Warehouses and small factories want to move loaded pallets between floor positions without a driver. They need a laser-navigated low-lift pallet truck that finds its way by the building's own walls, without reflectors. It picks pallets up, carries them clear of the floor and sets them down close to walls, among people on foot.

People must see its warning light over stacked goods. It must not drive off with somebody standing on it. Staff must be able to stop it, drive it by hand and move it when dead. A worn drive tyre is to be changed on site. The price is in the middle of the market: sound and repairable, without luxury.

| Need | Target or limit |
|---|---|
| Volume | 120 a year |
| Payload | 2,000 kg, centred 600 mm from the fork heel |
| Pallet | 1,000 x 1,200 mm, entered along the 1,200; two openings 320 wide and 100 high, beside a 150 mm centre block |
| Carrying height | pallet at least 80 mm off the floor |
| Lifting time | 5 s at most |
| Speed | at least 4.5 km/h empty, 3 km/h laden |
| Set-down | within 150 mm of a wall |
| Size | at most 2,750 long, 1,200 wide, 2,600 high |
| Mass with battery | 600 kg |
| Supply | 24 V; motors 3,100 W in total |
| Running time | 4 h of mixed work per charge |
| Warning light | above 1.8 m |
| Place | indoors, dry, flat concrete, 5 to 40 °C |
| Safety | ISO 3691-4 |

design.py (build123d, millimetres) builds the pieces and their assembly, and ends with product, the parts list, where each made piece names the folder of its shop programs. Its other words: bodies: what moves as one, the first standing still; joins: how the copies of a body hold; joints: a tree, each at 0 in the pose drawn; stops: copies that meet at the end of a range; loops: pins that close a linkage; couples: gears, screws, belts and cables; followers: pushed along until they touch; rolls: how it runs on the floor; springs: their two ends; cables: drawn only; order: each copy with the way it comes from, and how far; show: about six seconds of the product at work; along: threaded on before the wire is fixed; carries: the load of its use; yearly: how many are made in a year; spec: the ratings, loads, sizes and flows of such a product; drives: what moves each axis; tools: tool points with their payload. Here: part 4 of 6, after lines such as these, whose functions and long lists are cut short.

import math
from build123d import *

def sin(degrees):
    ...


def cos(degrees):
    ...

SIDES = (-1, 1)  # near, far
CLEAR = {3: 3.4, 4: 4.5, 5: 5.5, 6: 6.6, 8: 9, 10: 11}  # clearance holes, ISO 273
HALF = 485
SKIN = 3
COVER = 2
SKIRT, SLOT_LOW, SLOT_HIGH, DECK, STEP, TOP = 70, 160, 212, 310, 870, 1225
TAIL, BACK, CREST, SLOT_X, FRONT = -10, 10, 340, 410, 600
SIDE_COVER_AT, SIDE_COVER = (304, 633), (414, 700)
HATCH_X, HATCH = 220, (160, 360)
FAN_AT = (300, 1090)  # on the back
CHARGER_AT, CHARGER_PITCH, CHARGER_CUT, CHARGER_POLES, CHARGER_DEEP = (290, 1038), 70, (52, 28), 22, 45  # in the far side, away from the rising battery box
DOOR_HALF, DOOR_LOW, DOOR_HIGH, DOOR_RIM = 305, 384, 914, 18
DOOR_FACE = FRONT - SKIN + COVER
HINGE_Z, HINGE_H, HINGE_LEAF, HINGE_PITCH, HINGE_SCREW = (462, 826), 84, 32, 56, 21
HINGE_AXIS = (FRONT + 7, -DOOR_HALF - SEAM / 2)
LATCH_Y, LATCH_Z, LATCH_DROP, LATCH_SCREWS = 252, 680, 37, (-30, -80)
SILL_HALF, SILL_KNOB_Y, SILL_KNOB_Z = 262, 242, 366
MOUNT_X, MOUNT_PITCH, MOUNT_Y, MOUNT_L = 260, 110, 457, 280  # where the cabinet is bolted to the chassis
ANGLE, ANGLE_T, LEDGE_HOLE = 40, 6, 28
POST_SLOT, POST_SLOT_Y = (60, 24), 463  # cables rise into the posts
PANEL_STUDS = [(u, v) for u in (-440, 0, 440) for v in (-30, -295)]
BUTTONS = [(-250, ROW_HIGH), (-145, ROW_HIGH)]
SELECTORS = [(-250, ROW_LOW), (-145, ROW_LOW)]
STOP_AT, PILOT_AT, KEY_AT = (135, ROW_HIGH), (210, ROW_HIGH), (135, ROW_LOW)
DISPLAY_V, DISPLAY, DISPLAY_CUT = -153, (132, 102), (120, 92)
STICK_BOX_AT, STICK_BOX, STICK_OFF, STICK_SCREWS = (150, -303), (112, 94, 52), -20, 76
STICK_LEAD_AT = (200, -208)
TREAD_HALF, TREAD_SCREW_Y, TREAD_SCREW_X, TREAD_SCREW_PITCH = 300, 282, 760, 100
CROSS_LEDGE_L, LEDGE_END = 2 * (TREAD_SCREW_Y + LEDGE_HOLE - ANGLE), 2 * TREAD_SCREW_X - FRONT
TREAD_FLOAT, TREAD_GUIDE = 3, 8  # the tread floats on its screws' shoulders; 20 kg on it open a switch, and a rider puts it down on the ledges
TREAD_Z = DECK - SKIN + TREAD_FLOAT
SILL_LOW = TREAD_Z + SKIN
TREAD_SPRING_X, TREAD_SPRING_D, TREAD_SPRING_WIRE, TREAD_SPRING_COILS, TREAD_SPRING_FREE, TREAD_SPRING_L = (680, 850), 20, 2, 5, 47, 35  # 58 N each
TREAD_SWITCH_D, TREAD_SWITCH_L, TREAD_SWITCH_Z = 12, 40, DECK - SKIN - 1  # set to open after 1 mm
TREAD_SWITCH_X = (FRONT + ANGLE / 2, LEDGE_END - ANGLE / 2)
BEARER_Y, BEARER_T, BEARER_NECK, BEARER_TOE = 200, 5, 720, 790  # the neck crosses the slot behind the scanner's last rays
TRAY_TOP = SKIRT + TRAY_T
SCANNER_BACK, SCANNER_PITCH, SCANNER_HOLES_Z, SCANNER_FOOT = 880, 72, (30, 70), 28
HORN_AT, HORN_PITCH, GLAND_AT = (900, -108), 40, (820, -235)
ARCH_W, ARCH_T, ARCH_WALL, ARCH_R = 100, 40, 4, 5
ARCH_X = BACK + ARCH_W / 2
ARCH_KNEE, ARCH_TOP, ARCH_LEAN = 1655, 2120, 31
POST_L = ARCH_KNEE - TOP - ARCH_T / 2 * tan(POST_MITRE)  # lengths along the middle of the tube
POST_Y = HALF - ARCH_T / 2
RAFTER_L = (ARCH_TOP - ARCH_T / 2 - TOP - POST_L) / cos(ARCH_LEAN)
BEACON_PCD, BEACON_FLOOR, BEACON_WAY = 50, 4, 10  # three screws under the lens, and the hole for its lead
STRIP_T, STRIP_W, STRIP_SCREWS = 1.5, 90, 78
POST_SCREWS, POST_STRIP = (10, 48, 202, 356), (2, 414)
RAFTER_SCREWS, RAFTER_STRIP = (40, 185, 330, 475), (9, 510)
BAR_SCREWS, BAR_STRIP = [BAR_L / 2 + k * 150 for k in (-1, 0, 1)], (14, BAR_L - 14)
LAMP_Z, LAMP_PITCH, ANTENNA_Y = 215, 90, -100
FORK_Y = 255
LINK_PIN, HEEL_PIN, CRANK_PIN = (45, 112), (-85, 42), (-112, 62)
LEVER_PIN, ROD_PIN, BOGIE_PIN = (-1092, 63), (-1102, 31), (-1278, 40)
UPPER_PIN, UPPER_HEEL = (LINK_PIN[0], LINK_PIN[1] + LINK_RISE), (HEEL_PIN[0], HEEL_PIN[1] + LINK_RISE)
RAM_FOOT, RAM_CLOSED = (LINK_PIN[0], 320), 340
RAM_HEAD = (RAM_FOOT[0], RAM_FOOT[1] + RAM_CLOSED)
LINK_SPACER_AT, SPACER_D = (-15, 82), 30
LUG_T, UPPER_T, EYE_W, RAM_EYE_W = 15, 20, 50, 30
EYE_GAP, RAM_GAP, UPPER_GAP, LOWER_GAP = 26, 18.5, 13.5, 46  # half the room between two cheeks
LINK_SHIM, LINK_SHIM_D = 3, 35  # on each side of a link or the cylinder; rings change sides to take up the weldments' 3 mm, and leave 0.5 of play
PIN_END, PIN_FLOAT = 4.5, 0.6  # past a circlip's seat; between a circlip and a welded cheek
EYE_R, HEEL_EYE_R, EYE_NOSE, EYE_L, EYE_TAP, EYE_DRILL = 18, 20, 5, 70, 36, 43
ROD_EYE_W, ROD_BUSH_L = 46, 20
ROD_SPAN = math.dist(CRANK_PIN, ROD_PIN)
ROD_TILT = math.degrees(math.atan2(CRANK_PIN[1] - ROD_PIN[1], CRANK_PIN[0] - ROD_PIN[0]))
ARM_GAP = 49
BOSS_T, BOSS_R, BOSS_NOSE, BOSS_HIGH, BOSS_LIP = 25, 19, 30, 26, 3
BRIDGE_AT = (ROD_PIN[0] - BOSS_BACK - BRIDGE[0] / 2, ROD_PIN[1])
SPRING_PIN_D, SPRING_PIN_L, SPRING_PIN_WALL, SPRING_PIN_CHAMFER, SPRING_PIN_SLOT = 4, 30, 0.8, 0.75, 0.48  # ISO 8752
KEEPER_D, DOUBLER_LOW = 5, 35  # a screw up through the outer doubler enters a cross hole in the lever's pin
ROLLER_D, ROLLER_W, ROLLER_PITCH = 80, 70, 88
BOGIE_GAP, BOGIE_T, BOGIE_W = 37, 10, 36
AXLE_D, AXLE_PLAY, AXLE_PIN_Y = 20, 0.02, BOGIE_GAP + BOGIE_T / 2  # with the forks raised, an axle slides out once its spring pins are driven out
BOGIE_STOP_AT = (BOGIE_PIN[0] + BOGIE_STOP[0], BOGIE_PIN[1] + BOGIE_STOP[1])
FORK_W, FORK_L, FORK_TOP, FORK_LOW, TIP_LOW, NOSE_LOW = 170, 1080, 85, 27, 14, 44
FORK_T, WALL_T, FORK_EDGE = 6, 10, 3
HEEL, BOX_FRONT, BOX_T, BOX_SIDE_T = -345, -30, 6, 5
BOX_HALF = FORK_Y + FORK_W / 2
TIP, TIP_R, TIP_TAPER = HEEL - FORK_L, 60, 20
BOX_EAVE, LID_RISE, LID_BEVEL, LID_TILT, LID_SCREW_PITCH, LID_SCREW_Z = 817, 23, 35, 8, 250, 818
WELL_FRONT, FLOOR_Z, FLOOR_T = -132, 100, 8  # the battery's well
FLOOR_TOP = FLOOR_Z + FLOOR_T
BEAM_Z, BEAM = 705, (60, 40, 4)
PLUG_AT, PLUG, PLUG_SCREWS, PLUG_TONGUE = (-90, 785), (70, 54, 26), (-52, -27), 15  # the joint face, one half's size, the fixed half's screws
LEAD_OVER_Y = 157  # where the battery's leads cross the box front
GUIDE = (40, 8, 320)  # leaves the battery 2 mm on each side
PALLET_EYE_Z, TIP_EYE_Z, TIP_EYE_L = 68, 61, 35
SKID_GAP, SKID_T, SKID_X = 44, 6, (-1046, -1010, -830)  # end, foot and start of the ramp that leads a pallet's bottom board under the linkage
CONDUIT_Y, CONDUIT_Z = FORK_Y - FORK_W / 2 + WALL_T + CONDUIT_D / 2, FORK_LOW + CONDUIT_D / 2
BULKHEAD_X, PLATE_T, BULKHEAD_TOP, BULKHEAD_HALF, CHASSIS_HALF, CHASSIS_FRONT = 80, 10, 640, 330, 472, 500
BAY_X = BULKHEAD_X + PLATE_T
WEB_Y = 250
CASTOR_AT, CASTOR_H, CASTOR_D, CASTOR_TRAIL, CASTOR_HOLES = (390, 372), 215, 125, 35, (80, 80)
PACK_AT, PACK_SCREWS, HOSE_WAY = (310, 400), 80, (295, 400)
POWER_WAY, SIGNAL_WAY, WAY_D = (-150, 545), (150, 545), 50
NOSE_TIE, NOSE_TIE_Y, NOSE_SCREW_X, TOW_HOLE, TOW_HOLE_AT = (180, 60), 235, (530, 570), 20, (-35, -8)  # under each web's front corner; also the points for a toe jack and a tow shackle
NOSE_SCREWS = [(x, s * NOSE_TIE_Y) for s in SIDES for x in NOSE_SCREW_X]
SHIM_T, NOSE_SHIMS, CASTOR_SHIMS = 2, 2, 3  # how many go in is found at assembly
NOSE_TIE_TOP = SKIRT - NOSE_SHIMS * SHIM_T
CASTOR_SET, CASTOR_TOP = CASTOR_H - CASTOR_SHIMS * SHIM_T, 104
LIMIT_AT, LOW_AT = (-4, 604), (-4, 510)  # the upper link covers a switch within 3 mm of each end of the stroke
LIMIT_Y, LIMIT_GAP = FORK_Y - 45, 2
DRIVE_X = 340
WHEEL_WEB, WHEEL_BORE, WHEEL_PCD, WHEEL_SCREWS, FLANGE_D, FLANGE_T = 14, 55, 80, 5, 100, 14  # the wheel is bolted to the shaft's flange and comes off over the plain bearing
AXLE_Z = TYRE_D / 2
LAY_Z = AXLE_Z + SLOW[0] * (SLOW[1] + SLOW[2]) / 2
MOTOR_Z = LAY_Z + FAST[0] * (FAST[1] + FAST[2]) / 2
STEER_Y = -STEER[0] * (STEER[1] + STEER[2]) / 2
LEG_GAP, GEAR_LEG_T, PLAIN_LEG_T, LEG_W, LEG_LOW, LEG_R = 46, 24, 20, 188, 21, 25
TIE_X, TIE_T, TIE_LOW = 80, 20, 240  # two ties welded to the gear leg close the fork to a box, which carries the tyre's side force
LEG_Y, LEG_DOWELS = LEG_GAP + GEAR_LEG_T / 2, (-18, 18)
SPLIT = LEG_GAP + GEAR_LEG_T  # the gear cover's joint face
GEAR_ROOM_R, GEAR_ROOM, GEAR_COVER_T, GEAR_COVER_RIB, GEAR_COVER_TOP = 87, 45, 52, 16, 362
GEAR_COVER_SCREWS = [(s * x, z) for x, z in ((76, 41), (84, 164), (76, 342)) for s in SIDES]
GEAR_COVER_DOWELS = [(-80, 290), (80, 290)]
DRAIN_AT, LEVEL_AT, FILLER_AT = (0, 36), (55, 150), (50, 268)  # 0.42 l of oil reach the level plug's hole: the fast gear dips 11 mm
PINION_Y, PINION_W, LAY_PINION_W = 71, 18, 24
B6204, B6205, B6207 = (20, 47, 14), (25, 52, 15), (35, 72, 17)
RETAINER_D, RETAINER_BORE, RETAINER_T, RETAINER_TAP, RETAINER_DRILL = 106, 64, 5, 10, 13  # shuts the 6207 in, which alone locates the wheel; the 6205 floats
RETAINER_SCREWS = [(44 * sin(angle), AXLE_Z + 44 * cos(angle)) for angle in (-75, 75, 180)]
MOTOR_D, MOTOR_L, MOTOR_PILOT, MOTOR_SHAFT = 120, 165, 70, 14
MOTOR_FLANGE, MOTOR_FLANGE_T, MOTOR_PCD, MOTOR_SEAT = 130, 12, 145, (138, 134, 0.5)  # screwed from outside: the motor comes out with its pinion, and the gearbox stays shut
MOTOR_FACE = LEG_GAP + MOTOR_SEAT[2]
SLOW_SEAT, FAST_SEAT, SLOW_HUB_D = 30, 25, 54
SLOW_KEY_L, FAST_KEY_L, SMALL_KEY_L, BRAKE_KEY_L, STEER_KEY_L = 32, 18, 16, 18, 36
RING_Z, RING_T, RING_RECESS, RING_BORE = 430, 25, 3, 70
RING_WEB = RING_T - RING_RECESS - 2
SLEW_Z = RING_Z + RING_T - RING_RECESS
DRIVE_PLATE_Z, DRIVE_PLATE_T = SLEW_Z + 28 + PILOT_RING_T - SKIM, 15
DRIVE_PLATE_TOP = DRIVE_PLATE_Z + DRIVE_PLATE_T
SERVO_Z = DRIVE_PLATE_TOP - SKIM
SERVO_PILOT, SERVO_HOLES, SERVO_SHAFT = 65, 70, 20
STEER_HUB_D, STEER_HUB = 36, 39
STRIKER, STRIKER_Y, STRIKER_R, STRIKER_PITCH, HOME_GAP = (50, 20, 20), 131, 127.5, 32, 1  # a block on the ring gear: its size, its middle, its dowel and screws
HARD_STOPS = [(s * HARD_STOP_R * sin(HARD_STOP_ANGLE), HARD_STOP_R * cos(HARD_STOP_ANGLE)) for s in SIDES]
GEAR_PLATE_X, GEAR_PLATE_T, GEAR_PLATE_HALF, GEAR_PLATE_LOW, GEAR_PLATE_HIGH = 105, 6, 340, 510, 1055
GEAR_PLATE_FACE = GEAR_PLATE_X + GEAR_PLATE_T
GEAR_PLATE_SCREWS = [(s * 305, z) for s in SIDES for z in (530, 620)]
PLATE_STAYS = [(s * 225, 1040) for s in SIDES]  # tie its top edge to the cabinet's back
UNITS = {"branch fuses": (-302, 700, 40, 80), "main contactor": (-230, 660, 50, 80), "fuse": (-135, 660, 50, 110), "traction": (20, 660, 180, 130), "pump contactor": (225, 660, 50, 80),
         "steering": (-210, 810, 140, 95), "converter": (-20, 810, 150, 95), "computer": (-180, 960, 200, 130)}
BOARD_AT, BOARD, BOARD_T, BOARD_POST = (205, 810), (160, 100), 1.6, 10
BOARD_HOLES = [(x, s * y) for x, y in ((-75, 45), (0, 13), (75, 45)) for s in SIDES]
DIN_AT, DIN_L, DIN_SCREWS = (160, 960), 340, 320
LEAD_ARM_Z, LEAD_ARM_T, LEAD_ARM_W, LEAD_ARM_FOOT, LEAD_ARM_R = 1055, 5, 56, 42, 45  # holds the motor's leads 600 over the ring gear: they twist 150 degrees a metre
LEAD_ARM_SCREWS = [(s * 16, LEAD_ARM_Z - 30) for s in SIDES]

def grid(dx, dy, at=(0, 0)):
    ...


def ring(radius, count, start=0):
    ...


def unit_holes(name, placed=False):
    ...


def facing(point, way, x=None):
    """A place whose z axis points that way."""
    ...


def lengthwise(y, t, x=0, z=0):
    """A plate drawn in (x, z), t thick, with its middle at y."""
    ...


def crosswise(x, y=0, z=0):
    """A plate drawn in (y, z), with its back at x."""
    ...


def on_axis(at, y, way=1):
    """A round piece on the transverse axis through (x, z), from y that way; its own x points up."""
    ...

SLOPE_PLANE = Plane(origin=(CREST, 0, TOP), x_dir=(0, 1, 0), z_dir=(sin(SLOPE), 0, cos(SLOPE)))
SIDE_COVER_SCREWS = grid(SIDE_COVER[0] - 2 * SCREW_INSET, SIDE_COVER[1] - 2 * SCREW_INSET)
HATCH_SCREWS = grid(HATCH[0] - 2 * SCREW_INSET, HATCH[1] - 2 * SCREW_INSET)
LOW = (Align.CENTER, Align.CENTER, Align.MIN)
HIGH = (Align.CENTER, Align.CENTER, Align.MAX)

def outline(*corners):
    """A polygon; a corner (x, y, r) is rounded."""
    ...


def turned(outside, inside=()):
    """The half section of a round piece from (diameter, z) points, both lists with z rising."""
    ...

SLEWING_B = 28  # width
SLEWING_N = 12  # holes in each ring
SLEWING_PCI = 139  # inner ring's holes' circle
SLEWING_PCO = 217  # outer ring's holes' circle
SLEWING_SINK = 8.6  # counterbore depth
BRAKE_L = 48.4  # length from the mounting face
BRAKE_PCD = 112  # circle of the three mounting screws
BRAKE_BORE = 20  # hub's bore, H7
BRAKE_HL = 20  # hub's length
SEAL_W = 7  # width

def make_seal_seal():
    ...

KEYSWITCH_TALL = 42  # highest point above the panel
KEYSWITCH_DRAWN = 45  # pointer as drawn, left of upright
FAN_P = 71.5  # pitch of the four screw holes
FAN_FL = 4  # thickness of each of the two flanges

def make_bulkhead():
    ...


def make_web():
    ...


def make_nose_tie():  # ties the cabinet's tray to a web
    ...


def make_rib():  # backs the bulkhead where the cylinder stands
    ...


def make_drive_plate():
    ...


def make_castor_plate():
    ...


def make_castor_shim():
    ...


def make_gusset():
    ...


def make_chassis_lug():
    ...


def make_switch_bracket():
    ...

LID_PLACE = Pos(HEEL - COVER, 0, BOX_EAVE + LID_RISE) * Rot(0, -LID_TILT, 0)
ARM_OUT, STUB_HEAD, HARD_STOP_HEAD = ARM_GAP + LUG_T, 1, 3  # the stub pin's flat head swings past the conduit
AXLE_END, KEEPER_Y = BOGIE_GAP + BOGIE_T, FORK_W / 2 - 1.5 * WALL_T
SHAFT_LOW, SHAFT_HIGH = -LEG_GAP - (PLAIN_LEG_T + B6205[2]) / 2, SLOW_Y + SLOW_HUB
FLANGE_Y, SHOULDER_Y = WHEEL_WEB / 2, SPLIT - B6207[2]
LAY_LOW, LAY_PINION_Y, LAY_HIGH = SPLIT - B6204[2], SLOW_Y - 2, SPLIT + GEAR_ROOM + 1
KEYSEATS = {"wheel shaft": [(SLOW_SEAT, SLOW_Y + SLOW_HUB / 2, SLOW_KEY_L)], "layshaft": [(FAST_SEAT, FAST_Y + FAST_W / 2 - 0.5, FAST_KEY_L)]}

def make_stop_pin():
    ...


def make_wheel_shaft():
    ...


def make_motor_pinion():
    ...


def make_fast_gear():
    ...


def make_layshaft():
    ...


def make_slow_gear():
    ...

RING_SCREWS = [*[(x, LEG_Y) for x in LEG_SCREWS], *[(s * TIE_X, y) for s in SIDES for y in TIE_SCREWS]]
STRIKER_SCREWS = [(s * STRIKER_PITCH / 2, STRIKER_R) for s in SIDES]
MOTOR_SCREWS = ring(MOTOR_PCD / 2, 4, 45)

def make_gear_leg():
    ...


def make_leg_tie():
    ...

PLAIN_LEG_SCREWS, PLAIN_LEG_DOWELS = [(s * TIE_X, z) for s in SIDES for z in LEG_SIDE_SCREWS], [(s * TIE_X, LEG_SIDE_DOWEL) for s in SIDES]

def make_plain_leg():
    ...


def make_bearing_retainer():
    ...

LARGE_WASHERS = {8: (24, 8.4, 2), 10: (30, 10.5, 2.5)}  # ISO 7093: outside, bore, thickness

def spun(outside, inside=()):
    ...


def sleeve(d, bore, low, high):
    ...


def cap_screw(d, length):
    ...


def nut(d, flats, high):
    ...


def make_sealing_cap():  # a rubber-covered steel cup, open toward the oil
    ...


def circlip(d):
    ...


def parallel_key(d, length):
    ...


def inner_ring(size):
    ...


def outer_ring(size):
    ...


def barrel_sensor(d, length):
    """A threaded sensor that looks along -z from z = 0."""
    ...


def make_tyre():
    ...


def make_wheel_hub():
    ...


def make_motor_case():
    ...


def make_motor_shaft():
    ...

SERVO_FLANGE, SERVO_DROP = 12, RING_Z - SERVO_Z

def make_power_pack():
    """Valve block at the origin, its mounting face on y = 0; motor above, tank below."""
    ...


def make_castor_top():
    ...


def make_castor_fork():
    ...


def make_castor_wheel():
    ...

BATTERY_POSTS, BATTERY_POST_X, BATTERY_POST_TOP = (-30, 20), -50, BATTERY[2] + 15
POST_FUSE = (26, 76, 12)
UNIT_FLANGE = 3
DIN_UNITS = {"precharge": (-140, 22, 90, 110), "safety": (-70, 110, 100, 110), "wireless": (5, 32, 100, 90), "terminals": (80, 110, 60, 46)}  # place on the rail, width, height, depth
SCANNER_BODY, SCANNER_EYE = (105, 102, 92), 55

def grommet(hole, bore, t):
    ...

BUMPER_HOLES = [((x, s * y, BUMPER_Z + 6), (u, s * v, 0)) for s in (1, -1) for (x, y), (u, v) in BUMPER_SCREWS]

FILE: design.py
def hinge_leaf(way, back, knuckles):
    with BuildPart() as leaf:
        with Locations(((back + 1) / 2, way * (HINGE_LEAF + 7.5) / 2)):
            Box(1 - back, HINGE_LEAF - 7.5, HINGE_H)
        fillet(leaf.edges().filter_by(Axis.X).group_by(Axis.Y)[-1 if way > 0 else 0], 4)
        with Locations(*[(0, 0, z) for z in knuckles]):
            Cylinder(7, HINGE_H / 3 - 0.2)
            with Locations((-2.5, way * 5)):
                Box(7, 10, HINGE_H / 3 - 0.2)
        with Locations(*[facing((back, way * HINGE_SCREW, s * HINGE_PITCH / 2), (1, 0, 0)) for s in SIDES]):
            Cylinder(2.5, -back, align=LOW, mode=Mode.SUBTRACT)
        Cylinder(3.05, HINGE_H, mode=Mode.SUBTRACT) if way > 0 else Cylinder(3, HINGE_H - 1)
    return leaf.part


def make_hinge_fixed():
    return hinge_leaf(-1, FRONT - HINGE_AXIS[0], (-HINGE_H / 3, HINGE_H / 3))


def make_hinge_moving():
    return hinge_leaf(1, DOOR_FACE - HINGE_AXIS[0], (0,))


def make_latch_housing():
    with BuildPart() as housing:
        with BuildSketch():
            with Locations((0, -LATCH_DROP)):
                RectangleRounded(28, 120, 9)
        extrude(amount=6)
        chamfer(housing.edges().group_by(Axis.Z)[-1], 1.5)
        Cylinder(9, 5, align=HIGH)
        Hole(5.05)
        with Locations(*[(0, z) for z in LATCH_SCREWS]):
            Cylinder(2, 5, align=LOW, mode=Mode.SUBTRACT)
    return housing.part


def make_latch_handle():
    with BuildPart() as handle:
        with BuildSketch(Plane.XY.offset(6)):
            with Locations((0, -LATCH_DROP)):
                SlotOverall(102, 17, rotation=90)
        extrude(amount=3)
        with Locations((0, 0, 6)):
            Cylinder(5, 11.5, align=HIGH)
            Box(7, 7, 15.5, align=HIGH)
        with Locations((0, 0, 9)):
            Box(1.5, 8, 3, mode=Mode.SUBTRACT)  # keyway
    return handle.part


def make_latch_tongue():
    with BuildPart() as tongue:
        with BuildSketch(Plane.XY.offset(-5.5)):  # 0.5 behind the door stop: room for the paint
            with Locations((22, 0)):
                RectangleRounded(64, 20, 6)
            Rectangle(7, 7, mode=Mode.SUBTRACT)
        extrude(amount=-4)
    return tongue.part


def make_knob():
    with BuildPart() as knob:
        revolve(turned([(7, -10), (8, -9.4), (8, 0), (14, 0), (14, 3), (20, 3), (20, 11), (17, 13)]), Axis.Z)
        with Locations((0, 0, 3)):
            with PolarLocations(10.3, 16):
                Cylinder(1, 10, align=LOW, mode=Mode.SUBTRACT)
    return knob.part


LAMP, LAMP_BASE, LAMP_CROWN = (116, 40, 48), 9, 300


def make_lamp_base():
    with BuildPart() as base:
        with BuildSketch():
            RectangleRounded(LAMP[0], LAMP[1], 8)
            with GridLocations(LAMP_PITCH, 0, 2, 1):
                Circle(CLEAR[4] / 2, mode=Mode.SUBTRACT)
            Circle(4, mode=Mode.SUBTRACT)
        extrude(amount=LAMP_BASE)
        add(sleeve(9.6, 8, -ARCH_WALL - 1, 0))  # bush for the lead
    return base.part


def make_lamp_lens():
    with BuildPart() as lens:
        with BuildSketch(Plane.XY.offset(LAMP_BASE)):
            RectangleRounded(LAMP[0], LAMP[1], 8)
        extrude(amount=LAMP[2] - LAMP_BASE)
        with Locations((0, 0, LAMP[2] - LAMP_CROWN)):
            Cylinder(LAMP_CROWN, 2 * LAMP[1], rotation=(90, 0, 0), mode=Mode.INTERSECT)
        fillet(lens.faces().sort_by(Axis.Z)[-1].edges(), 7)
        with Locations((0, 0, LAMP[2])):
            with GridLocations(LAMP_PITCH, 0, 2, 1):
                CounterBoreHole(CLEAR[4] / 2, 4.2, LAMP[2] - LAMP_BASE - 3)
    return lens.part


BEACON_BASE, BEACON_COLLAR, BEACON_LENS, BEACON_FLUTES = 37, 13, 97, 24


def make_beacon_base():
    with BuildPart() as base:
        add(spun([(70, 0), (90, 18), (90, BEACON_BASE)], [(7, 0), (7, BEACON_FLOOR), (68, BEACON_FLOOR), (82, 18), (82, BEACON_BASE)]))
        add(sleeve(24, 7, BEACON_FLOOR, BEACON_BASE + 55))  # the column of LEDs
        add(sleeve(BEACON_WAY - 0.4, 7, -ARCH_WALL - 2, 0))  # keeps the lead off the tube's edge
        with PolarLocations(BEACON_PCD / 2, 3):
            Hole(CLEAR[4] / 2)
    return base.part


def make_beacon_lens():
    top, neck = BEACON_LENS, BEACON_COLLAR + 1
    with BuildPart() as lens:
        revolve(Plane.XZ * outline((30, -8), (41, -8), (41, 0), (45, 0), (45, BEACON_COLLAR, 2), (42, neck), (39, top, 32), (0, top), (0, top - 3), (36, top - 3, 29), (38, neck), (30, 0)), Axis.Z)
        with PolarLocations(42.6, BEACON_FLUTES):
            with Locations(Location((0, 0, neck + 32), (0, -2, 0))):
                Cylinder(2.5, 60, mode=Mode.SUBTRACT)
    return lens.part


def make_antenna():
    coil = lambda z: [(3, z - 9), (8, z - 7), (8, z + 7), (3, z + 9)]
    return spun([(8, -8), (8, 0), (18, 0), (18, 8), (7, 26), (3, 30), *coil(73), *coil(156), (3, 210), (5, 211), (5, 220)])


def make_display_case():
    with BuildPart() as case:
        with BuildSketch():
            RectangleRounded(*DISPLAY, 4)
        extrude(amount=7)
        Box(DISPLAY_CUT[0] - 1, DISPLAY_CUT[1] - 1, 30, align=HIGH)
        with Locations((0, 0, 7)):
            Box(100, 66, 2, mode=Mode.SUBTRACT)
    return case.part


def make_display_glass():
    with BuildPart() as glass:
        with Locations((0, 0, 6)):
            Box(100, 66, 0.8, align=LOW)
    return glass.part


def make_display_clamp():
    with BuildPart() as clamp:
        with BuildSketch(Plane.XY.offset(-COVER)):
            RectangleRounded(*DISPLAY, 4)
            Rectangle(DISPLAY_CUT[0] - 1, DISPLAY_CUT[1] - 1, mode=Mode.SUBTRACT)
        extrude(amount=-5)
    return clamp.part


STICK_PIVOT = 88


def make_stick_box():
    with BuildPart() as box:
        Box(*STICK_BOX, align=LOW)
        fillet(box.edges().filter_by(Axis.Z), 5)
        with Locations((STICK_OFF, 0, STICK_BOX[2])):
            add(spun([(68, 0), (66, 8), (48, 11), (36, 17), (46, 22), (46, 26), (28, 31), (32, 35), (22, 40)]))  # gaiter
        with Locations((STICK_OFF, 0, STICK_PIVOT)):
            Sphere(8.1, mode=Mode.SUBTRACT)
        with Locations((38, 22, STICK_BOX[2])):
            Cylinder(10, 7, align=LOW)  # enabling button
        with Locations(facing((STICK_LEAD_AT[0] - STICK_BOX_AT[0] - 10, STICK_BOX[1] / 2, 36), (0, 1, 0))):
            Cylinder(9, 8, align=LOW)
        with GridLocations(STICK_SCREWS, 0, 2, 1):
            Cylinder(2.5, 9, align=LOW, mode=Mode.SUBTRACT)
    return box.part


def make_stick():
    with BuildPart() as stick:
        Sphere(8)
        revolve(turned([(8, 0), (8, 10), (15, 12), (24, 35), (20, 39)]), Axis.Z)
    return stick.part


KEY_RING_R = 11


def make_key_ring():
    with BuildPart() as key_ring:
        Torus(KEY_RING_R, 0.8)
    return key_ring.part


def make_spare_key():
    with BuildPart() as key:
        with BuildSketch():
            with Locations((5, 0)):
                RectangleRounded(20, 24, 7)
            add(outline((14, -4), (42, -4), (46, 0), (42, 4), (38, 2), (34, 4), (30, 2), (26, 4), (14, 4)))
            Circle(2.5, mode=Mode.SUBTRACT)
        extrude(amount=1, both=True)
    return key.part


# ---------------------------------------------------------------- Where each copy stands; of a pair, the near one comes first

UP, DOWN, AHEAD, ASTERN, NEAR, FAR = (0, 0, 1), (0, 0, -1), (1, 0, 0), (-1, 0, 0), (0, -1, 0), (0, 1, 0)
HERE, FLIP = Pos(0, 0, 0), Rot(180, 0, 0)
FORKS = [s * FORK_Y for s in SIDES]
WHEEL_AXIS, LAY_AXIS, MOTOR_AXIS = (DRIVE_X, AXLE_Z), (DRIVE_X, LAY_Z), (DRIVE_X, MOTOR_Z)
ROLLERS = [((BOGIE_PIN[0] + k * ROLLER_PITCH / 2, BOGIE_PIN[1]), y) for y in FORKS for k in SIDES]
PANEL = SLOPE_PLANE.location
POSTS = [Pos(ARCH_X, 0, TOP) * Rot(0, 0, turn) * Pos(0, POST_Y, 0) for turn in (180, 0)]
RAFTERS = [post * Pos(0, 0, POST_L) * Rot(ARCH_LEAN, 0, 0) for post in POSTS]
TOP_BAR = RAFTERS[0] * Pos(0, 0, RAFTER_L) * Rot(90 - ARCH_LEAN, 0, 0)
INSIDE = facing((0, -ARCH_T / 2, 0), NEAR, AHEAD)
BEACON = Pos(ARCH_X, 0, ARCH_TOP) * Rot(0, 0, 180)
LAMPS = [post * facing((0, ARCH_T / 2, LAMP_Z), FAR, UP) for post in POSTS]
SIDE_COVERS = [facing((SIDE_COVER_AT[0], s * (HALF - SKIN), SIDE_COVER_AT[1]), (0, s, 0), AHEAD) for s in SIDES]
HATCH_PLACE = Pos(HATCH_X, 0, TOP - SKIN)
HINGES = [Pos(*HINGE_AXIS, z) for z in HINGE_Z]
LATCH = crosswise(DOOR_FACE, LATCH_Y, LATCH_Z)
FAN = crosswise(BACK + SKIN, *FAN_AT)
CHARGER = facing((CHARGER_AT[0], HALF - SKIN, CHARGER_AT[1]), NEAR, AHEAD)
SCANNER = Pos(SCANNER_BACK, 0, TRAY_TOP)
RODS = [facing((ROD_PIN[0], y, ROD_PIN[1]), NEAR, (cos(ROD_TILT), 0, sin(ROD_TILT))) for y in FORKS]
TIP_EYES, HEEL_EYES = RODS, [rod * Pos(ROD_SPAN, 0, 0) * Rot(0, 0, 180) for rod in RODS]
NUT_SEAT = Pos(EYE_L, 0, 0) * Rot(0, 90, 0)
CASTORS = [Pos(CASTOR_AT[0], s * CASTOR_AT[1], CASTOR_SET) for s in SIDES]
MOTOR = on_axis(MOTOR_AXIS, MOTOR_FACE, -1)
BRAKE = MOTOR * Pos(0, 0, MOTOR_L)
RING = Pos(DRIVE_X, 0, RING_Z)
SLEWING = Pos(DRIVE_X, 0, SLEW_Z)
SERVO = Pos(DRIVE_X, STEER_Y, SERVO_Z)
STEER_PINION = Pos(DRIVE_X, STEER_Y, RING_Z) * Rot(0, 0, 90)
PLAIN_LEG = facing((DRIVE_X, -LEG_GAP, 0), NEAR, AHEAD)
GEAR_COVER = facing((DRIVE_X, SPLIT, 0), FAR, ASTERN)
GEAR_PLATE = crosswise(GEAR_PLATE_FACE)
DIN = GEAR_PLATE * Pos(*DIN_AT)
STICK_PLACE = Pos(*STICK_BOX_AT, TOP)
BATTERY_PLACE = Pos((HEEL + WELL_FRONT) / 2, 0, FLOOR_TOP)
PLUS_POST = BATTERY_PLACE * Pos(BATTERY_POST_X, BATTERY_POSTS[1], BATTERY_POST_TOP)
PLUG_PLACE = crosswise(WELL_FRONT, *PLUG_AT)
LEAD_ARM = Pos(DRIVE_X, 0, LEAD_ARM_Z)
KEY_BOW = PANEL * Pos(*KEY_AT, COVER + KEYSWITCH_TALL - 5) * Rot(0, 0, KEYSWITCH_DRAWN)
KEY_RING = KEY_BOW * Rot(55, 0, 0) * Pos(0, -KEY_RING_R, 0)


def pair(y, gap, t, at=(0, 0)):
    """Two plates, gap to each side of y."""
    return [lengthwise(y + s * (gap + t / 2), t, *at) for s in SIDES]


def ends(at, y, out):
    """Two round pieces that face away from each other, out from y."""
    return [on_axis(at, y + s * out, s) for s in SIDES]


def tab_place(cover, u, v, diagonal=None):
    """A tab behind a cover's screw, reaching under the nearest corner."""
    return cover * facing((u, v, 0), DOWN, diagonal or (math.copysign(1, u), math.copysign(1, v), 0)) * Rot(0, 0, -45)


def on_panel(*spots):
    return [PANEL * Pos(u, v, COVER) for u, v in spots]


def on_plate(name):
    return [GEAR_PLATE * Pos(*UNITS[name][:2])]


SILL = crosswise(FRONT - SKIN, 0, (DOOR_LOW + SILL_LOW) / 2)
SILL_SCREWS = [(s * SILL_KNOB_Y, SILL_KNOB_Z - (DOOR_LOW + SILL_LOW) / 2) for s in SIDES]
ROLLER_BEARINGS = [place for at, y in ROLLERS for place in ends(at, y, ROLLER_W / 2 - B6204[2])]
PLAIN_BEARING, LOCATING_BEARING = on_axis(WHEEL_AXIS, SHAFT_LOW + B6205[2], -1), on_axis(WHEEL_AXIS, SHOULDER_Y)
TIP_NUT_X = TIP + TIP_R - math.sqrt((TIP_R - FORK_T) ** 2 - 12**2)  # two of its edges bear on the curved band
LAY_BEARINGS = [on_axis(LAY_AXIS, SPLIT, -1), on_axis(LAY_AXIS, LAY_HIGH)]
CLEVISES = [(at, y, gap) for lower, upper, ram in ((LINK_PIN, UPPER_PIN, RAM_FOOT), (HEEL_PIN, UPPER_HEEL, RAM_HEAD))
            for at, ys, gap in ((lower, FORKS, LOWER_GAP), (upper, FORKS, UPPER_GAP), (ram, [0], RAM_GAP)) for y in ys]  # the chassis's five, then the fork frame's

AT = {
    # chassis
    "Bulkhead": [crosswise(BULKHEAD_X)],
    "Web": pair(0, WEB_Y, PLATE_T),
    "Nose tie": [Pos(CHASSIS_FRONT, -NOSE_TIE_Y, NOSE_TIE_TOP) * FLIP, Pos(CHASSIS_FRONT, NOSE_TIE_Y, NOSE_TIE_TOP - PLATE_T)],
    "Rib": [lengthwise(0, PLATE_T)],
    "Drive plate": [Pos(DRIVE_X, 0, DRIVE_PLATE_Z)],
    "Castor plate": [Pos(0, 0, CASTOR_H + PLATE_T) * FLIP, Pos(0, 0, CASTOR_H)],
    "Gusset": [facing((CHASSIS_FRONT - 50 - s * PLATE_T / 2, s * (WEB_Y + PLATE_T), CASTOR_H + PLATE_T), (s, 0, 0), (0, s, 0)) for s in SIDES],
    "Chassis lug": [*[p for y in FORKS for p in pair(y, LOWER_GAP, LUG_T, LINK_PIN)], *[p for y in FORKS for p in pair(y, UPPER_GAP, LUG_T, UPPER_PIN)], *pair(0, RAM_GAP, LUG_T, RAM_FOOT)],
    "Switch bracket": [lengthwise(LIMIT_Y, BOX_T, *LIMIT_AT), lengthwise(LIMIT_Y - BOX_T, BOX_T, *LOW_AT) * FLIP],
    "Lift limit switch": [on_axis(at, FORK_Y - UPPER_T / 2 - LIMIT_GAP, -1) for at in (LIMIT_AT, LOW_AT)],
    "Limit switch nut": [on_axis(at, LIMIT_Y - BOX_T / 2, -1) for at in (LIMIT_AT, LOW_AT)],
    "Bulkhead grommet": [crosswise(BAY_X, *at) for at in (POWER_WAY, SIGNAL_WAY, HOSE_WAY)],
    "Stop pin": [Pos(DRIVE_X + x, y, DRIVE_PLATE_TOP) for x, y in HARD_STOPS],
    "Home switch": [Pos(DRIVE_X, STRIKER_R, RING_Z + RING_T + STRIKER[2] + HOME_GAP)],
    "Home switch nut": [Pos(DRIVE_X, STRIKER_R, DRIVE_PLATE_TOP)],
    "Castor shim": [castor * Pos(0, 0, k * SHIM_T) for castor in CASTORS for k in reversed(range(CASTOR_SHIMS))],
    "Castor top": CASTORS,
    "Castor fork": CASTORS,
    "Castor wheel": [on_axis((CASTOR_AT[0] - CASTOR_TRAIL, CASTOR_D / 2), s * CASTOR_AT[1]) for s in SIDES],
    "Castor screw": [castor * Pos(x, y, -6) * FLIP for castor in CASTORS for x, y in grid(*CASTOR_HOLES)],
    "Power pack": [Pos(PACK_AT[0], WEB_Y + PLATE_T, PACK_AT[1])],
    "Power pack screw": [facing((PACK_AT[0] + s * PACK_SCREWS / 2, WEB_Y, PACK_AT[1]), NEAR) for s in SIDES],
    # drive unit
    "Gear leg": [facing((DRIVE_X, LEG_GAP, 0), FAR, ASTERN)],
    "Leg tie": [crosswise(DRIVE_X + s * TIE_X - TIE_T / 2) for s in SIDES],
    "Plain leg": [PLAIN_LEG],
    "Plain leg screw": [PLAIN_LEG * Pos(*at, PLAIN_LEG_T) for at in PLAIN_LEG_SCREWS],
    "Wheel shaft": [on_axis(WHEEL_AXIS, 0)],
    "Wheel hub": [on_axis(WHEEL_AXIS, 0)],
    "Tyre": [on_axis(WHEEL_AXIS, 0)],
    "Wheel screw": [on_axis(WHEEL_AXIS, -FLANGE_Y) * Pos(*at) * FLIP for at in ring(WHEEL_PCD / 2, WHEEL_SCREWS)],
    "Wheel bearing inner ring": [PLAIN_BEARING],
    "Wheel bearing outer ring": [PLAIN_BEARING],
    "Locating bearing inner ring": [LOCATING_BEARING],
    "Locating bearing outer ring": [LOCATING_BEARING],
    "Bearing retainer": [GEAR_COVER],
    "Retainer screw": [GEAR_COVER * Pos(*at, RETAINER_T) for at in RETAINER_SCREWS],
    "Shaft seal": [on_axis(WHEEL_AXIS, SHOULDER_Y - SEAL_W - 1)],
    "Shaft circlip": [on_axis(WHEEL_AXIS, SHAFT_LOW, -1)],
    "Locating circlip": [on_axis(WHEEL_AXIS, SPLIT)],
    "Slow gear circlip": [on_axis(WHEEL_AXIS, SHAFT_HIGH)],
    "Slow gear": [on_axis(WHEEL_AXIS, 0)],
    "Slow gear key": [on_axis(WHEEL_AXIS, KEYSEATS["wheel shaft"][0][1])],
    "Layshaft": [on_axis(LAY_AXIS, 0)],
    "Fast gear": [on_axis(LAY_AXIS, 0)],
    "Fast gear key": [on_axis(LAY_AXIS, KEYSEATS["layshaft"][0][1])],
    "Layshaft bearing inner ring": LAY_BEARINGS,
    "Layshaft bearing outer ring": LAY_BEARINGS,
    "Sealing cap": [on_axis(LAY_AXIS, LEG_GAP)],
    "Traction motor case": [MOTOR],
    "Traction motor shaft": [MOTOR],
    "Motor screw": [MOTOR * Pos(*at, MOTOR_FLANGE_T) for at in MOTOR_SCREWS],
    "Motor pinion": [on_axis(MOTOR_AXIS, PINION_Y)],
    "Motor key": [on_axis(MOTOR_AXIS, PINION_Y + PINION_W / 2)],
    "Brake key": [BRAKE * Pos(0, 0, BRAKE_HL / 2) * Rot(0, 0, 90)],
    "Brake circlip": [BRAKE * Pos(0, 0, BRAKE_HL)],
    "Motor circlip": [on_axis(MOTOR_AXIS, PINION_Y + PINION_W)],
    "Brake body": [BRAKE],
    "Brake plate": [BRAKE],
    "Brake rotor": [BRAKE],
    "Brake lever": [BRAKE],
    "Brake screw": [BRAKE * Pos(x, y, BRAKE_L) for x, y in ring(BRAKE_PCD / 2, 3, 90)],
    "Gear cover": [GEAR_COVER],
    "Gear cover screw": [GEAR_COVER * Pos(x, z, GEAR_COVER_T) for x, z in GEAR_COVER_SCREWS],
    "Drain plug": [GEAR_COVER * Pos(*DRAIN_AT, GEAR_COVER_T)],
    "Level plug": [GEAR_COVER * Pos(*LEVEL_AT, GEAR_COVER_T)],
    "Breather plug": [GEAR_COVER * Pos(*FILLER_AT, GEAR_COVER_T)],
    "Dowel": [*[GEAR_COVER * Pos(*at, -12) for at in GEAR_COVER_DOWELS], *[RING * Pos(x, LEG_Y, -12) for x in LEG_DOWELS], *[PLAIN_LEG * Pos(*at, -12) for at in PLAIN_LEG_DOWELS], RING * Pos(0, STRIKER_R, RING_T - 12)],
    "Ring gear": [RING],
    "Leg screw": [RING * Pos(*at, 10) for at in RING_SCREWS],
    "Striker": [RING * Pos(0, 0, RING_T)],
    "Striker screw": [RING * Pos(*at) * FLIP for at in STRIKER_SCREWS],
    "Lower lead clamp": [RING * Pos(0, 0, RING_WEB)],
    "Slewing bearing outer ring": [SLEWING],
    "Slewing bearing inner ring": [SLEWING],
    "Pilot ring": [SLEWING * Pos(0, 0, SLEWING_B)],
    "Outer ring screw": [SLEWING * Pos(x, y, SLEWING_B - SLEWING_SINK) for x, y in ring(SLEWING_PCO / 2, SLEWING_N)],
    "Inner ring screw": [Pos(DRIVE_X + x, y, DRIVE_PLATE_TOP) for x, y in ring(SLEWING_PCI / 2, SLEWING_N)],
    "Steering servo case": [SERVO],
    "Steering servo output": [SERVO * Rot(0, 0, 90)],
    "Steering pinion": [STEER_PINION],
    "Steering key": [STEER_PINION * Pos(0, 0, STEER_HUB / 2)],
    "Steering circlip": [STEER_PINION * FLIP],
    "Servo screw": [SERVO * Pos(x, y, SERVO_FLANGE) for x, y in grid(SERVO_HOLES, SERVO_HOLES)],
    # fork frame
    "Box side": pair(0, BOX_HALF, BOX_SIDE_T),
    "Box back": [crosswise(HEEL)],
    "Box front": [crosswise(WELL_FRONT - BOX_T)],
    "Box floor": [Pos(0, 0, FLOOR_Z)],
    "Beam": [lengthwise(0, 0, WELL_FRONT + BEAM[0] / 2, BEAM_Z + BEAM[1] / 2)],
    "Spine": pair(0, RAM_GAP, LUG_T),
    "Heel lug": [p for y in FORKS for p in pair(y, LOWER_GAP, LUG_T)],
    "Frame lug": [p for y in FORKS for p in pair(y, UPPER_GAP, LUG_T, UPPER_HEEL)],
    "Fork deck": [Pos(0, y, FORK_TOP - FORK_T) for y in FORKS],
    "Fork wall": [p for y in FORKS for p in pair(y, FORK_W / 2 - WALL_T, WALL_T)],
    "Fork nose": [Pos(0, y, 0) for y in FORKS],
    "Doubler": [p for y in FORKS for p in pair(y, FORK_W / 2 - 2 * WALL_T, WALL_T)],
    "Skid": [p for y in FORKS for p in pair(y, SKID_GAP, SKID_T)],
    "Conduit": [crosswise(0, s * CONDUIT_Y, CONDUIT_Z) for s in SIDES],
    "Tip sensor": [crosswise(TIP + 1, y, TIP_EYE_Z) for y in FORKS],
    "Tip sensor nut": [crosswise(TIP_NUT_X, y, TIP_EYE_Z) * Rot(0, 0, 90) for y in FORKS],
    "Battery guide": [BATTERY_PLACE * Rot(0, 0, turn) * Pos(0, BOX_HALF - GUIDE[1] / 2) for turn in (180, 0)],
    "Edge trim": [Pos(WELL_FRONT - BOX_T / 2, LEAD_OVER_Y, BOX_EAVE)],
    "Lid": [LID_PLACE],
    "Lid screw": [facing((HEEL - COVER, k * LID_SCREW_PITCH, LID_SCREW_Z), ASTERN) for k in (-1, 0, 1)],
    "Battery": [BATTERY_PLACE],
    "Battery fuse": [PLUS_POST],
    "Battery fuse screw": [PLUS_POST * Pos(0, 0, POST_FUSE[2])],
    "Battery plug": [PLUG_PLACE],
    "Free plug": [PLUG_PLACE],
    "Plug screw": [PLUG_PLACE * Pos(x, 0, PLUG[2] - 7) for x in PLUG_SCREWS],
    "Pallet sensor": [crosswise(HEEL, 0, PALLET_EYE_Z)],
    "Pallet sensor nut": [crosswise(HEEL + BOX_T, 0, PALLET_EYE_Z)],
    # linkage
    "Lower link": [p for y in FORKS for p in pair(y, EYE_GAP, LUG_T)],
    "Link spacer": [on_axis(LINK_SPACER_AT, y) for y in FORKS],
    "Lower link bush": [p for y in FORKS for at in (LINK_PIN, HEEL_PIN) for p in ends(at, y, EYE_GAP + LUG_T)],
    "Upper link": [lengthwise(y, UPPER_T) for y in FORKS],
    "Upper link bush": [on_axis(at, y) for y in FORKS for at in (UPPER_PIN, UPPER_HEEL)],
    "Lower pin": [on_axis(at, y) for at in (LINK_PIN, HEEL_PIN) for y in FORKS],
    "Upper pin": [on_axis(at, y) for at in (UPPER_PIN, UPPER_HEEL) for y in FORKS],
    "Ram pin": [on_axis(at, 0) for at in (RAM_FOOT, RAM_HEAD)],
    "Pin circlip": [p for at, y, gap in CLEVISES for p in ends(at, y, gap + LUG_T + PIN_FLOAT)],
    "Link shim": [p for at, y, gap in CLEVISES for p in ends(at, y, gap - LINK_SHIM)],
    "Lift cylinder barrel": [Pos(RAM_FOOT[0], 0, RAM_FOOT[1])],
    "Lift cylinder rod": [Pos(RAM_FOOT[0], 0, RAM_FOOT[1])],
    "Crank pin": [on_axis(CRANK_PIN, y) for y in FORKS],
    "Pull rod": [rod * Pos(ROD_SPAN / 2, 0, 0) * Rot(0, 90, 0) for rod in RODS],
    "Rod eye": TIP_EYES,
    "Rod eye bush": [p for y in FORKS for p in ends(ROD_PIN, y, ROD_EYE_W / 2 - ROD_BUSH_L)],
    "Rod nut": [eye * NUT_SEAT for eye in TIP_EYES],
    "Heel eye": HEEL_EYES,
    "Heel eye bush": HEEL_EYES,
    "Heel nut": [eye * NUT_SEAT for eye in HEEL_EYES],
    "Rod pin": [on_axis(ROD_PIN, y) for y in FORKS],
    "Lever arm": [p for y in FORKS for p in pair(y, ARM_GAP, LUG_T)],
    "Lever bridge": [Pos(BRIDGE_AT[0], y, BRIDGE_AT[1]) for y in FORKS],
    "Lever boss": [p for y in FORKS for p in pair(y, ARM_GAP - BOSS_T, BOSS_T, ROD_PIN)],
    "Lever bush": [p for y in FORKS for p in ends(LEVER_PIN, y, ARM_GAP)],
    "Lever pin": [on_axis(LEVER_PIN, y, s) for y, s in zip(FORKS, SIDES)],
    "Keeper screw": [Pos(LEVER_PIN[0], s * (FORK_Y + KEEPER_Y), DOUBLER_LOW) * FLIP for s in SIDES],
    "Bogie stop pin": [p for y in FORKS for p in ends(BOGIE_STOP_AT, y, ARM_OUT - 24)],
    "Stub pin": [p for y in FORKS for p in ends(BOGIE_PIN, y, ARM_OUT)],
    "Bogie plate": [p for y in FORKS for p in pair(y, BOGIE_GAP, BOGIE_T, BOGIE_PIN)],
    "Bogie bush": [p for y in FORKS for p in ends(BOGIE_PIN, y, AXLE_END)],
    "Roller axle": [on_axis(at, y) for at, y in ROLLERS],
    "Axle spring pin": [Pos(x, y + s * AXLE_PIN_Y, z + SPRING_PIN_L / 2) for (x, z), y in ROLLERS for s in SIDES],
    "Roller tread": [on_axis(at, y) for at, y in ROLLERS],
    "Roller core": [on_axis(at, y) for at, y in ROLLERS],
    "Roller bearing inner ring": ROLLER_BEARINGS,
    "Roller bearing outer ring": ROLLER_BEARINGS,
    "Roller shim": [p for at, y in ROLLERS for p in ends(at, y, ROLLER_W / 2)],
    # electrical plate
    "Electrical plate": [crosswise(GEAR_PLATE_X)],
    "Plate spacer": [crosswise(BAY_X, *at) for at in GEAR_PLATE_SCREWS],
    "Plate screw": [GEAR_PLATE * Pos(*at) for at in GEAR_PLATE_SCREWS],
    "Plate stay": [crosswise(BACK + SKIN, *at) for at in PLATE_STAYS],
    "Stay washer": [facing((BACK, *at), ASTERN) for at in PLATE_STAYS],
    "Stay screw": [*[GEAR_PLATE * Pos(*at) for at in PLATE_STAYS], *[facing((BACK - LARGE_WASHERS[8][2], *at), ASTERN) for at in PLATE_STAYS]],
    "Plate grommet": [GEAR_PLATE * Pos(*at) for at in (POWER_WAY, SIGNAL_WAY)],
    "Main contactor": on_plate("main contactor"),
    "Main fuse": on_plate("fuse"),
    "Branch fuses": on_plate("branch fuses"),
    "Traction drive": on_plate("traction"),
    "Pump contactor": on_plate("pump contactor"),
    "Steering drive": on_plate("steering"),
    "Converter": on_plate("converter"),
    "Navigation computer": on_plate("computer"),
    "Unit screw": [*[GEAR_PLATE * Pos(*at, UNIT_FLANGE) for name in UNITS for at in unit_holes(name, True)], *[DIN * Pos(s * DIN_SCREWS / 2, 0, 1) for s in SIDES]],
    "DIN rail": [DIN],
    "Precharge relay": [DIN * Pos(DIN_UNITS["precharge"][0], 0)],

    "Safety controller": [DIN * Pos(DIN_UNITS["safety"][0], 0)],
    "Wireless client": [DIN * Pos(DIN_UNITS["wireless"][0], 0)],
    "Terminal strip": [DIN * Pos(DIN_UNITS["terminals"][0], 0)],
    "Standoff": [GEAR_PLATE * Pos(*BOARD_AT) * Pos(*at) for at in BOARD_HOLES],
    "IO board": [GEAR_PLATE * Pos(*BOARD_AT, BOARD_POST)],
    "Board screw": [GEAR_PLATE * Pos(*BOARD_AT) * Pos(*at, BOARD_POST + BOARD_T) for at in BOARD_HOLES],
    "Lead arm": [LEAD_ARM],
    "Lead arm screw": [GEAR_PLATE * Pos(*at, LEAD_ARM_T) for at in LEAD_ARM_SCREWS],
    "Upper lead clamp": [LEAD_ARM],
    # cabinet
    "Near side": [HERE],
    "Far side": [HERE],
    "Hood": [HERE],
    "Back": [HERE],
    "Tray": [Pos(0, 0, SKIRT)],
    "Tray nose": [Pos(0, 0, SKIRT)],
    "Deck": [Pos(0, 0, DECK) * FLIP, Pos(0, 0, DECK - SKIN)],
    "Ledge": [facing((TREAD_SCREW_X, s * (TREAD_SCREW_Y + LEDGE_HOLE), DECK - SKIN), DOWN, (s, 0, 0)) for s in SIDES],
    "Cross ledge": [facing((FRONT, 0, DECK - SKIN), DOWN, FAR), facing((LEDGE_END, 0, DECK - SKIN), DOWN, NEAR)],
    "Bearer": [lengthwise(s * BEARER_Y, BEARER_T) for s in SIDES],
    "Nose shim": [Pos(0, s * NOSE_TIE_Y, NOSE_TIE_TOP + k * SHIM_T) for s in SIDES for k in range(NOSE_SHIMS)],
    "Nose washer": [Pos(*at, TRAY_TOP) for at in NOSE_SCREWS],
    "Nose screw": [Pos(*at, TRAY_TOP + LARGE_WASHERS[10][2]) for at in NOSE_SCREWS],
    "Mount": [facing((MOUNT_X, s * (HALF - SKIN), CASTOR_H + PLATE_T), UP, (-s, 0, 0)) for s in SIDES],
    "Mount screw": [Pos(MOUNT_X + k * MOUNT_PITCH, s * MOUNT_Y, CASTOR_H + PLATE_T + ANGLE_T) for s in SIDES for k in (-1, 0, 1)],
    "Tab": [*[tab_place(cover, *at) for cover in SIDE_COVERS for at in SIDE_COVER_SCREWS], *[tab_place(HATCH_PLACE, *at) for at in HATCH_SCREWS], *[tab_place(SILL, u, v, (math.copysign(1, u), -1, 0)) for u, v in SILL_SCREWS]],
    "Door stop": [crosswise(FRONT - 2 * SKIN, DOOR_HALF + 4, (DOOR_LOW + DOOR_HIGH) / 2)],
    "Post": POSTS,
    "Post grommet": [Pos(ARCH_X, s * POST_SLOT_Y, TOP) for s in SIDES],
    "Rafter": RAFTERS,
    "Top bar": [TOP_BAR],
    "Post strip": [post * INSIDE for post in POSTS],
    "Rafter strip": [rafter * INSIDE for rafter in RAFTERS],
    "Bar strip": [TOP_BAR * INSIDE],
    "Strip screw": [tube * INSIDE * Pos(s * STRIP_SCREWS / 2, z, STRIP_T) for tubes, screws in ((POSTS, POST_SCREWS), (RAFTERS, RAFTER_SCREWS), ([TOP_BAR], BAR_SCREWS)) for tube in tubes for z in screws for s in SIDES],
    "Post lamp base": LAMPS,
    "Post lamp lens": LAMPS,
    "Lamp screw": [lamp * Pos(s * LAMP_PITCH / 2, 0, LAMP_BASE + 3) for lamp in LAMPS for s in SIDES],
    "Beacon base": [BEACON],
    "Beacon lens": [BEACON * Pos(0, 0, BEACON_BASE)],
    "Beacon screw": [BEACON * Pos(x, y, BEACON_FLOOR) for x, y in ring(BEACON_PCD / 2, 3)],
    "Antenna": [Pos(ARCH_X, ANTENNA_Y, ARCH_TOP)],
    "Side cover": SIDE_COVERS,
    "Hatch": [HATCH_PLACE],
    "Cover screw": [*[cover * Pos(*at, COVER) for cover in SIDE_COVERS for at in SIDE_COVER_SCREWS], *[HATCH_PLACE * Pos(*at, COVER) for at in HATCH_SCREWS]],
    "Sill": [SILL],
    "Sill knob": [SILL * Pos(*at, COVER) for at in SILL_SCREWS],
    "Door": [HERE],
    "Hinge frame leaf": HINGES,
    "Hinge door leaf": HINGES,
    "Hinge screw": [facing((FRONT - SKIN, HINGE_AXIS[1] + way * HINGE_SCREW, z + s * HINGE_PITCH / 2), ASTERN) for way in SIDES for z in HINGE_Z for s in SIDES],
    "Latch housing": [LATCH],
    "Latch handle": [LATCH],
    "Latch tongue": [LATCH],
    "Latch screw": [LATCH * Pos(0, z, -COVER) * FLIP for z in LATCH_SCREWS],
    "Control panel": [PANEL],
    "Panel stud": [place * FLIP for place in on_panel(*PANEL_STUDS)],
    "Panel nut": [PANEL * Pos(*at, -SKIN) * FLIP for at in PANEL_STUDS],
    **{f"Button {part}": on_panel(*BUTTONS) for part in ("barrel", "cap", "nut", "blocks")},
    **{f"Selector {part}": on_panel(*SELECTORS) for part in ("head", "handle", "nut", "contacts")},
    **{f"Key switch {part}": on_panel(KEY_AT) for part in ("head", "lock", "nut", "contacts")},
    "Key ring": [KEY_RING],
    "Spare key": [KEY_RING * Pos(-KEY_RING_R, 0, 0) * Rot(90, 0, 0) * Rot(0, -38, 0) * Rot(0, 0, 180)],
    **{f"Emergency stop {part}": on_panel(STOP_AT) for part in ("body", "head", "nut", "contacts")},
    **{f"Fault lamp {part}": on_panel(PILOT_AT) for part in ("body", "nut")},
    **{f"Display {part}": on_panel((0, DISPLAY_V)) for part in ("case", "glass", "clamp")},
    "Joystick box": [STICK_PLACE],
    "Joystick": [STICK_PLACE * Pos(STICK_OFF, 0, STICK_PIVOT)],
    "Joystick screw": [STICK_PLACE * Pos(s * STICK_SCREWS / 2, 0, -SKIN) * FLIP for s in SIDES],
    "Joystick grommet": [Pos(*STICK_LEAD_AT, TOP)],
    "Fan frame": [FAN],
    "Fan rotor": [FAN],
    "Fan screw": [FAN * Pos(*at, -SKIN) * FLIP for at in grid(FAN_P, FAN_P)],
    "Fan nut": [FAN * Pos(*at, FAN_FL) for at in grid(FAN_P, FAN_P)],
    "Charging socket": [CHARGER],
    "Socket screw": [CHARGER * Pos(s * CHARGER_PITCH / 2, 0, -SKIN) * FLIP for s in SIDES],
    "Tread spring": [Pos(x, s * BEARER_Y, TREAD_Z - TREAD_SPRING_L) for s in SIDES for x in TREAD_SPRING_X],
    **{f"Tread switch {part}": [Pos(x, 0, TREAD_SWITCH_Z) * FLIP for x in TREAD_SWITCH_X] for part in ("body", "plunger")},
    "Tread switch nut": [Pos(x, 0, DECK - SKIN - ANGLE_T) * FLIP * Rot(0, 0, 90) for x in TREAD_SWITCH_X],
    "Tread plate": [Pos(0, 0, TREAD_Z)],
    "Tread nose": [Pos(0, 0, SLOT_HIGH + TREAD_FLOAT)],
    "Tread screw": [Pos(TREAD_SCREW_X + k * TREAD_SCREW_PITCH, s * TREAD_SCREW_Y, DECK - SKIN) for s in SIDES for k in (-1, 0, 1)],
    "Scanner bracket": [SCANNER],
    "Scanner body": [SCANNER],
    "Scanner hood": [SCANNER * Pos(SCANNER_EYE, 0, SCANNER_BODY[2])],
    "Scanner screw": [SCANNER * facing((-SKIN, s * SCANNER_PITCH / 2, z), ASTERN) for z in SCANNER_HOLES_Z for s in SIDES],
    "Horn": [Pos(*HORN_AT, TRAY_TOP)],
    "Tray screw": [*[SCANNER * Pos(-SCANNER_FOOT, s * SCANNER_PITCH / 2, SKIN) for s in SIDES], *[Pos(HORN_AT[0] - 35, HORN_AT[1] + s * HORN_PITCH / 2, TRAY_TOP + 3) for s in SIDES]],
    "Bumper gland": [Pos(*GLAND_AT, TRAY_TOP)],
    "Bumper rail": [HERE],
    "Bumper rubber": [HERE],
    "Bumper screw": [facing(at, way) * Pos(0, 0, SKIN) for at, way in BUMPER_HOLES],
}


def copies(name, piece):
    return [place * piece for place in AT[name]]


if __name__ == "__main__":
    assembly = Compound(children=[
        *copies("Bulkhead", make_bulkhead()),  # Bulkhead
        *copies("Web", make_web()),  # Web
        *copies("Nose tie", make_nose_tie()),  # Nose tie
        *copies("Rib", make_rib()),  # Rib
        *copies("Drive plate", make_drive_plate()),  # Drive plate
        *copies("Castor plate", make_castor_plate()),  # Castor plate
        *copies("Gusset", make_gusset()),  # Gusset
        *copies("Chassis lug", make_chassis_lug()),  # Chassis lug
        *copies("Switch bracket", make_switch_bracket()),  # Switch bracket
        *copies("Lift limit switch", barrel_sensor(12, 55)),  # Lift limit switch
        *copies("Limit switch nut", nut(12, 18, 6)),  # Limit switch nut
        *copies("Bulkhead grommet", grommet(WAY_D, WAY_D - 6, PLATE_T)),  # Bulkhead grommet
        *copies("Stop pin", make_stop_pin()),  # Stop pin
        *copies("Home switch", barrel_sensor(8, 55)),  # Home switch
        *copies("Home switch nut", nut(8, 13, 4)),  # Home switch nut
        *copies("Castor shim", make_castor_shim()),  # Castor shim
        *copies("Castor top", make_castor_top()),  # Castor top
        *copies("Castor fork", make_castor_fork()),  # Castor fork
        *copies("Castor wheel", make_castor_wheel()),  # Castor wheel
        *copies("Castor screw", cap_screw(10, 25)),  # Castor screw
        *copies("Power pack", make_power_pack()),  # Power pack
        *copies("Power pack screw", cap_screw(10, 25)),  # Power pack screw
        *copies("Gear leg", make_gear_leg()),  # Gear leg
        *copies("Leg tie", make_leg_tie()),  # Leg tie
        *copies("Plain leg", make_plain_leg()),  # Plain leg
        *copies("Plain leg screw", cap_screw(8, 35)),  # Plain leg screw
        *copies("Wheel shaft", make_wheel_shaft()),  # Wheel shaft
        *copies("Wheel hub", make_wheel_hub()),  # Wheel hub
        *copies("Tyre", make_tyre()),  # Tyre
        *copies("Wheel screw", cap_screw(10, 30)),  # Wheel screw
        *copies("Wheel bearing inner ring", inner_ring(B6205)),  # Wheel bearing inner ring
        *copies("Wheel bearing outer ring", outer_ring(B6205)),  # Wheel bearing outer ring
        *copies("Locating bearing inner ring", inner_ring(B6207)),  # Locating bearing inner ring
        *copies("Locating bearing outer ring", outer_ring(B6207)),  # Locating bearing outer ring
        *copies("Bearing retainer", make_bearing_retainer()),  # Bearing retainer
        *copies("Retainer screw", cap_screw(6, 12)),  # Retainer screw
        *copies("Shaft seal", make_seal_seal()),  # Shaft seal
        *copies("Shaft circlip", circlip(25)),  # Shaft circlip
        *copies("Locating circlip", circlip(35)),  # Locating circlip
        *copies("Slow gear circlip", circlip(30)),  # Slow gear circlip
        *copies("Slow gear", make_slow_gear()),  # Slow gear
        *copies("Slow gear key", parallel_key(SLOW_SEAT, SLOW_KEY_L)),  # Slow gear key
        *copies("Layshaft", make_layshaft()),  # Layshaft
        *copies("Fast gear", make_fast_gear()),  # Fast gear
        *copies("Fast gear key", parallel_key(FAST_SEAT, FAST_KEY_L)),  # Fast gear key
        *copies("Layshaft bearing inner ring", inner_ring(B6204)),  # Layshaft bearing inner ring
        *copies("Layshaft bearing outer ring", outer_ring(B6204)),  # Layshaft bearing outer ring
        *copies("Sealing cap", make_sealing_cap()),  # Sealing cap
        *copies("Traction motor case", make_motor_case()),  # Traction motor case
        *copies("Traction motor shaft", make_motor_shaft()),  # Traction motor shaft
        *copies("Motor screw", cap_screw(8, 25)),  # Motor screw
        *copies("Motor pinion", make_motor_pinion()),  # Motor pinion
        *copies("Motor key", parallel_key(MOTOR_SHAFT, SMALL_KEY_L)),  # Motor key
        *copies("Motor circlip", circlip(14)),  # Motor circlip
        *copies("Brake key", parallel_key(BRAKE_BORE, BRAKE_KEY_L)),  # Brake key
        *copies("Brake circlip", circlip(20)),  # Brake circlip
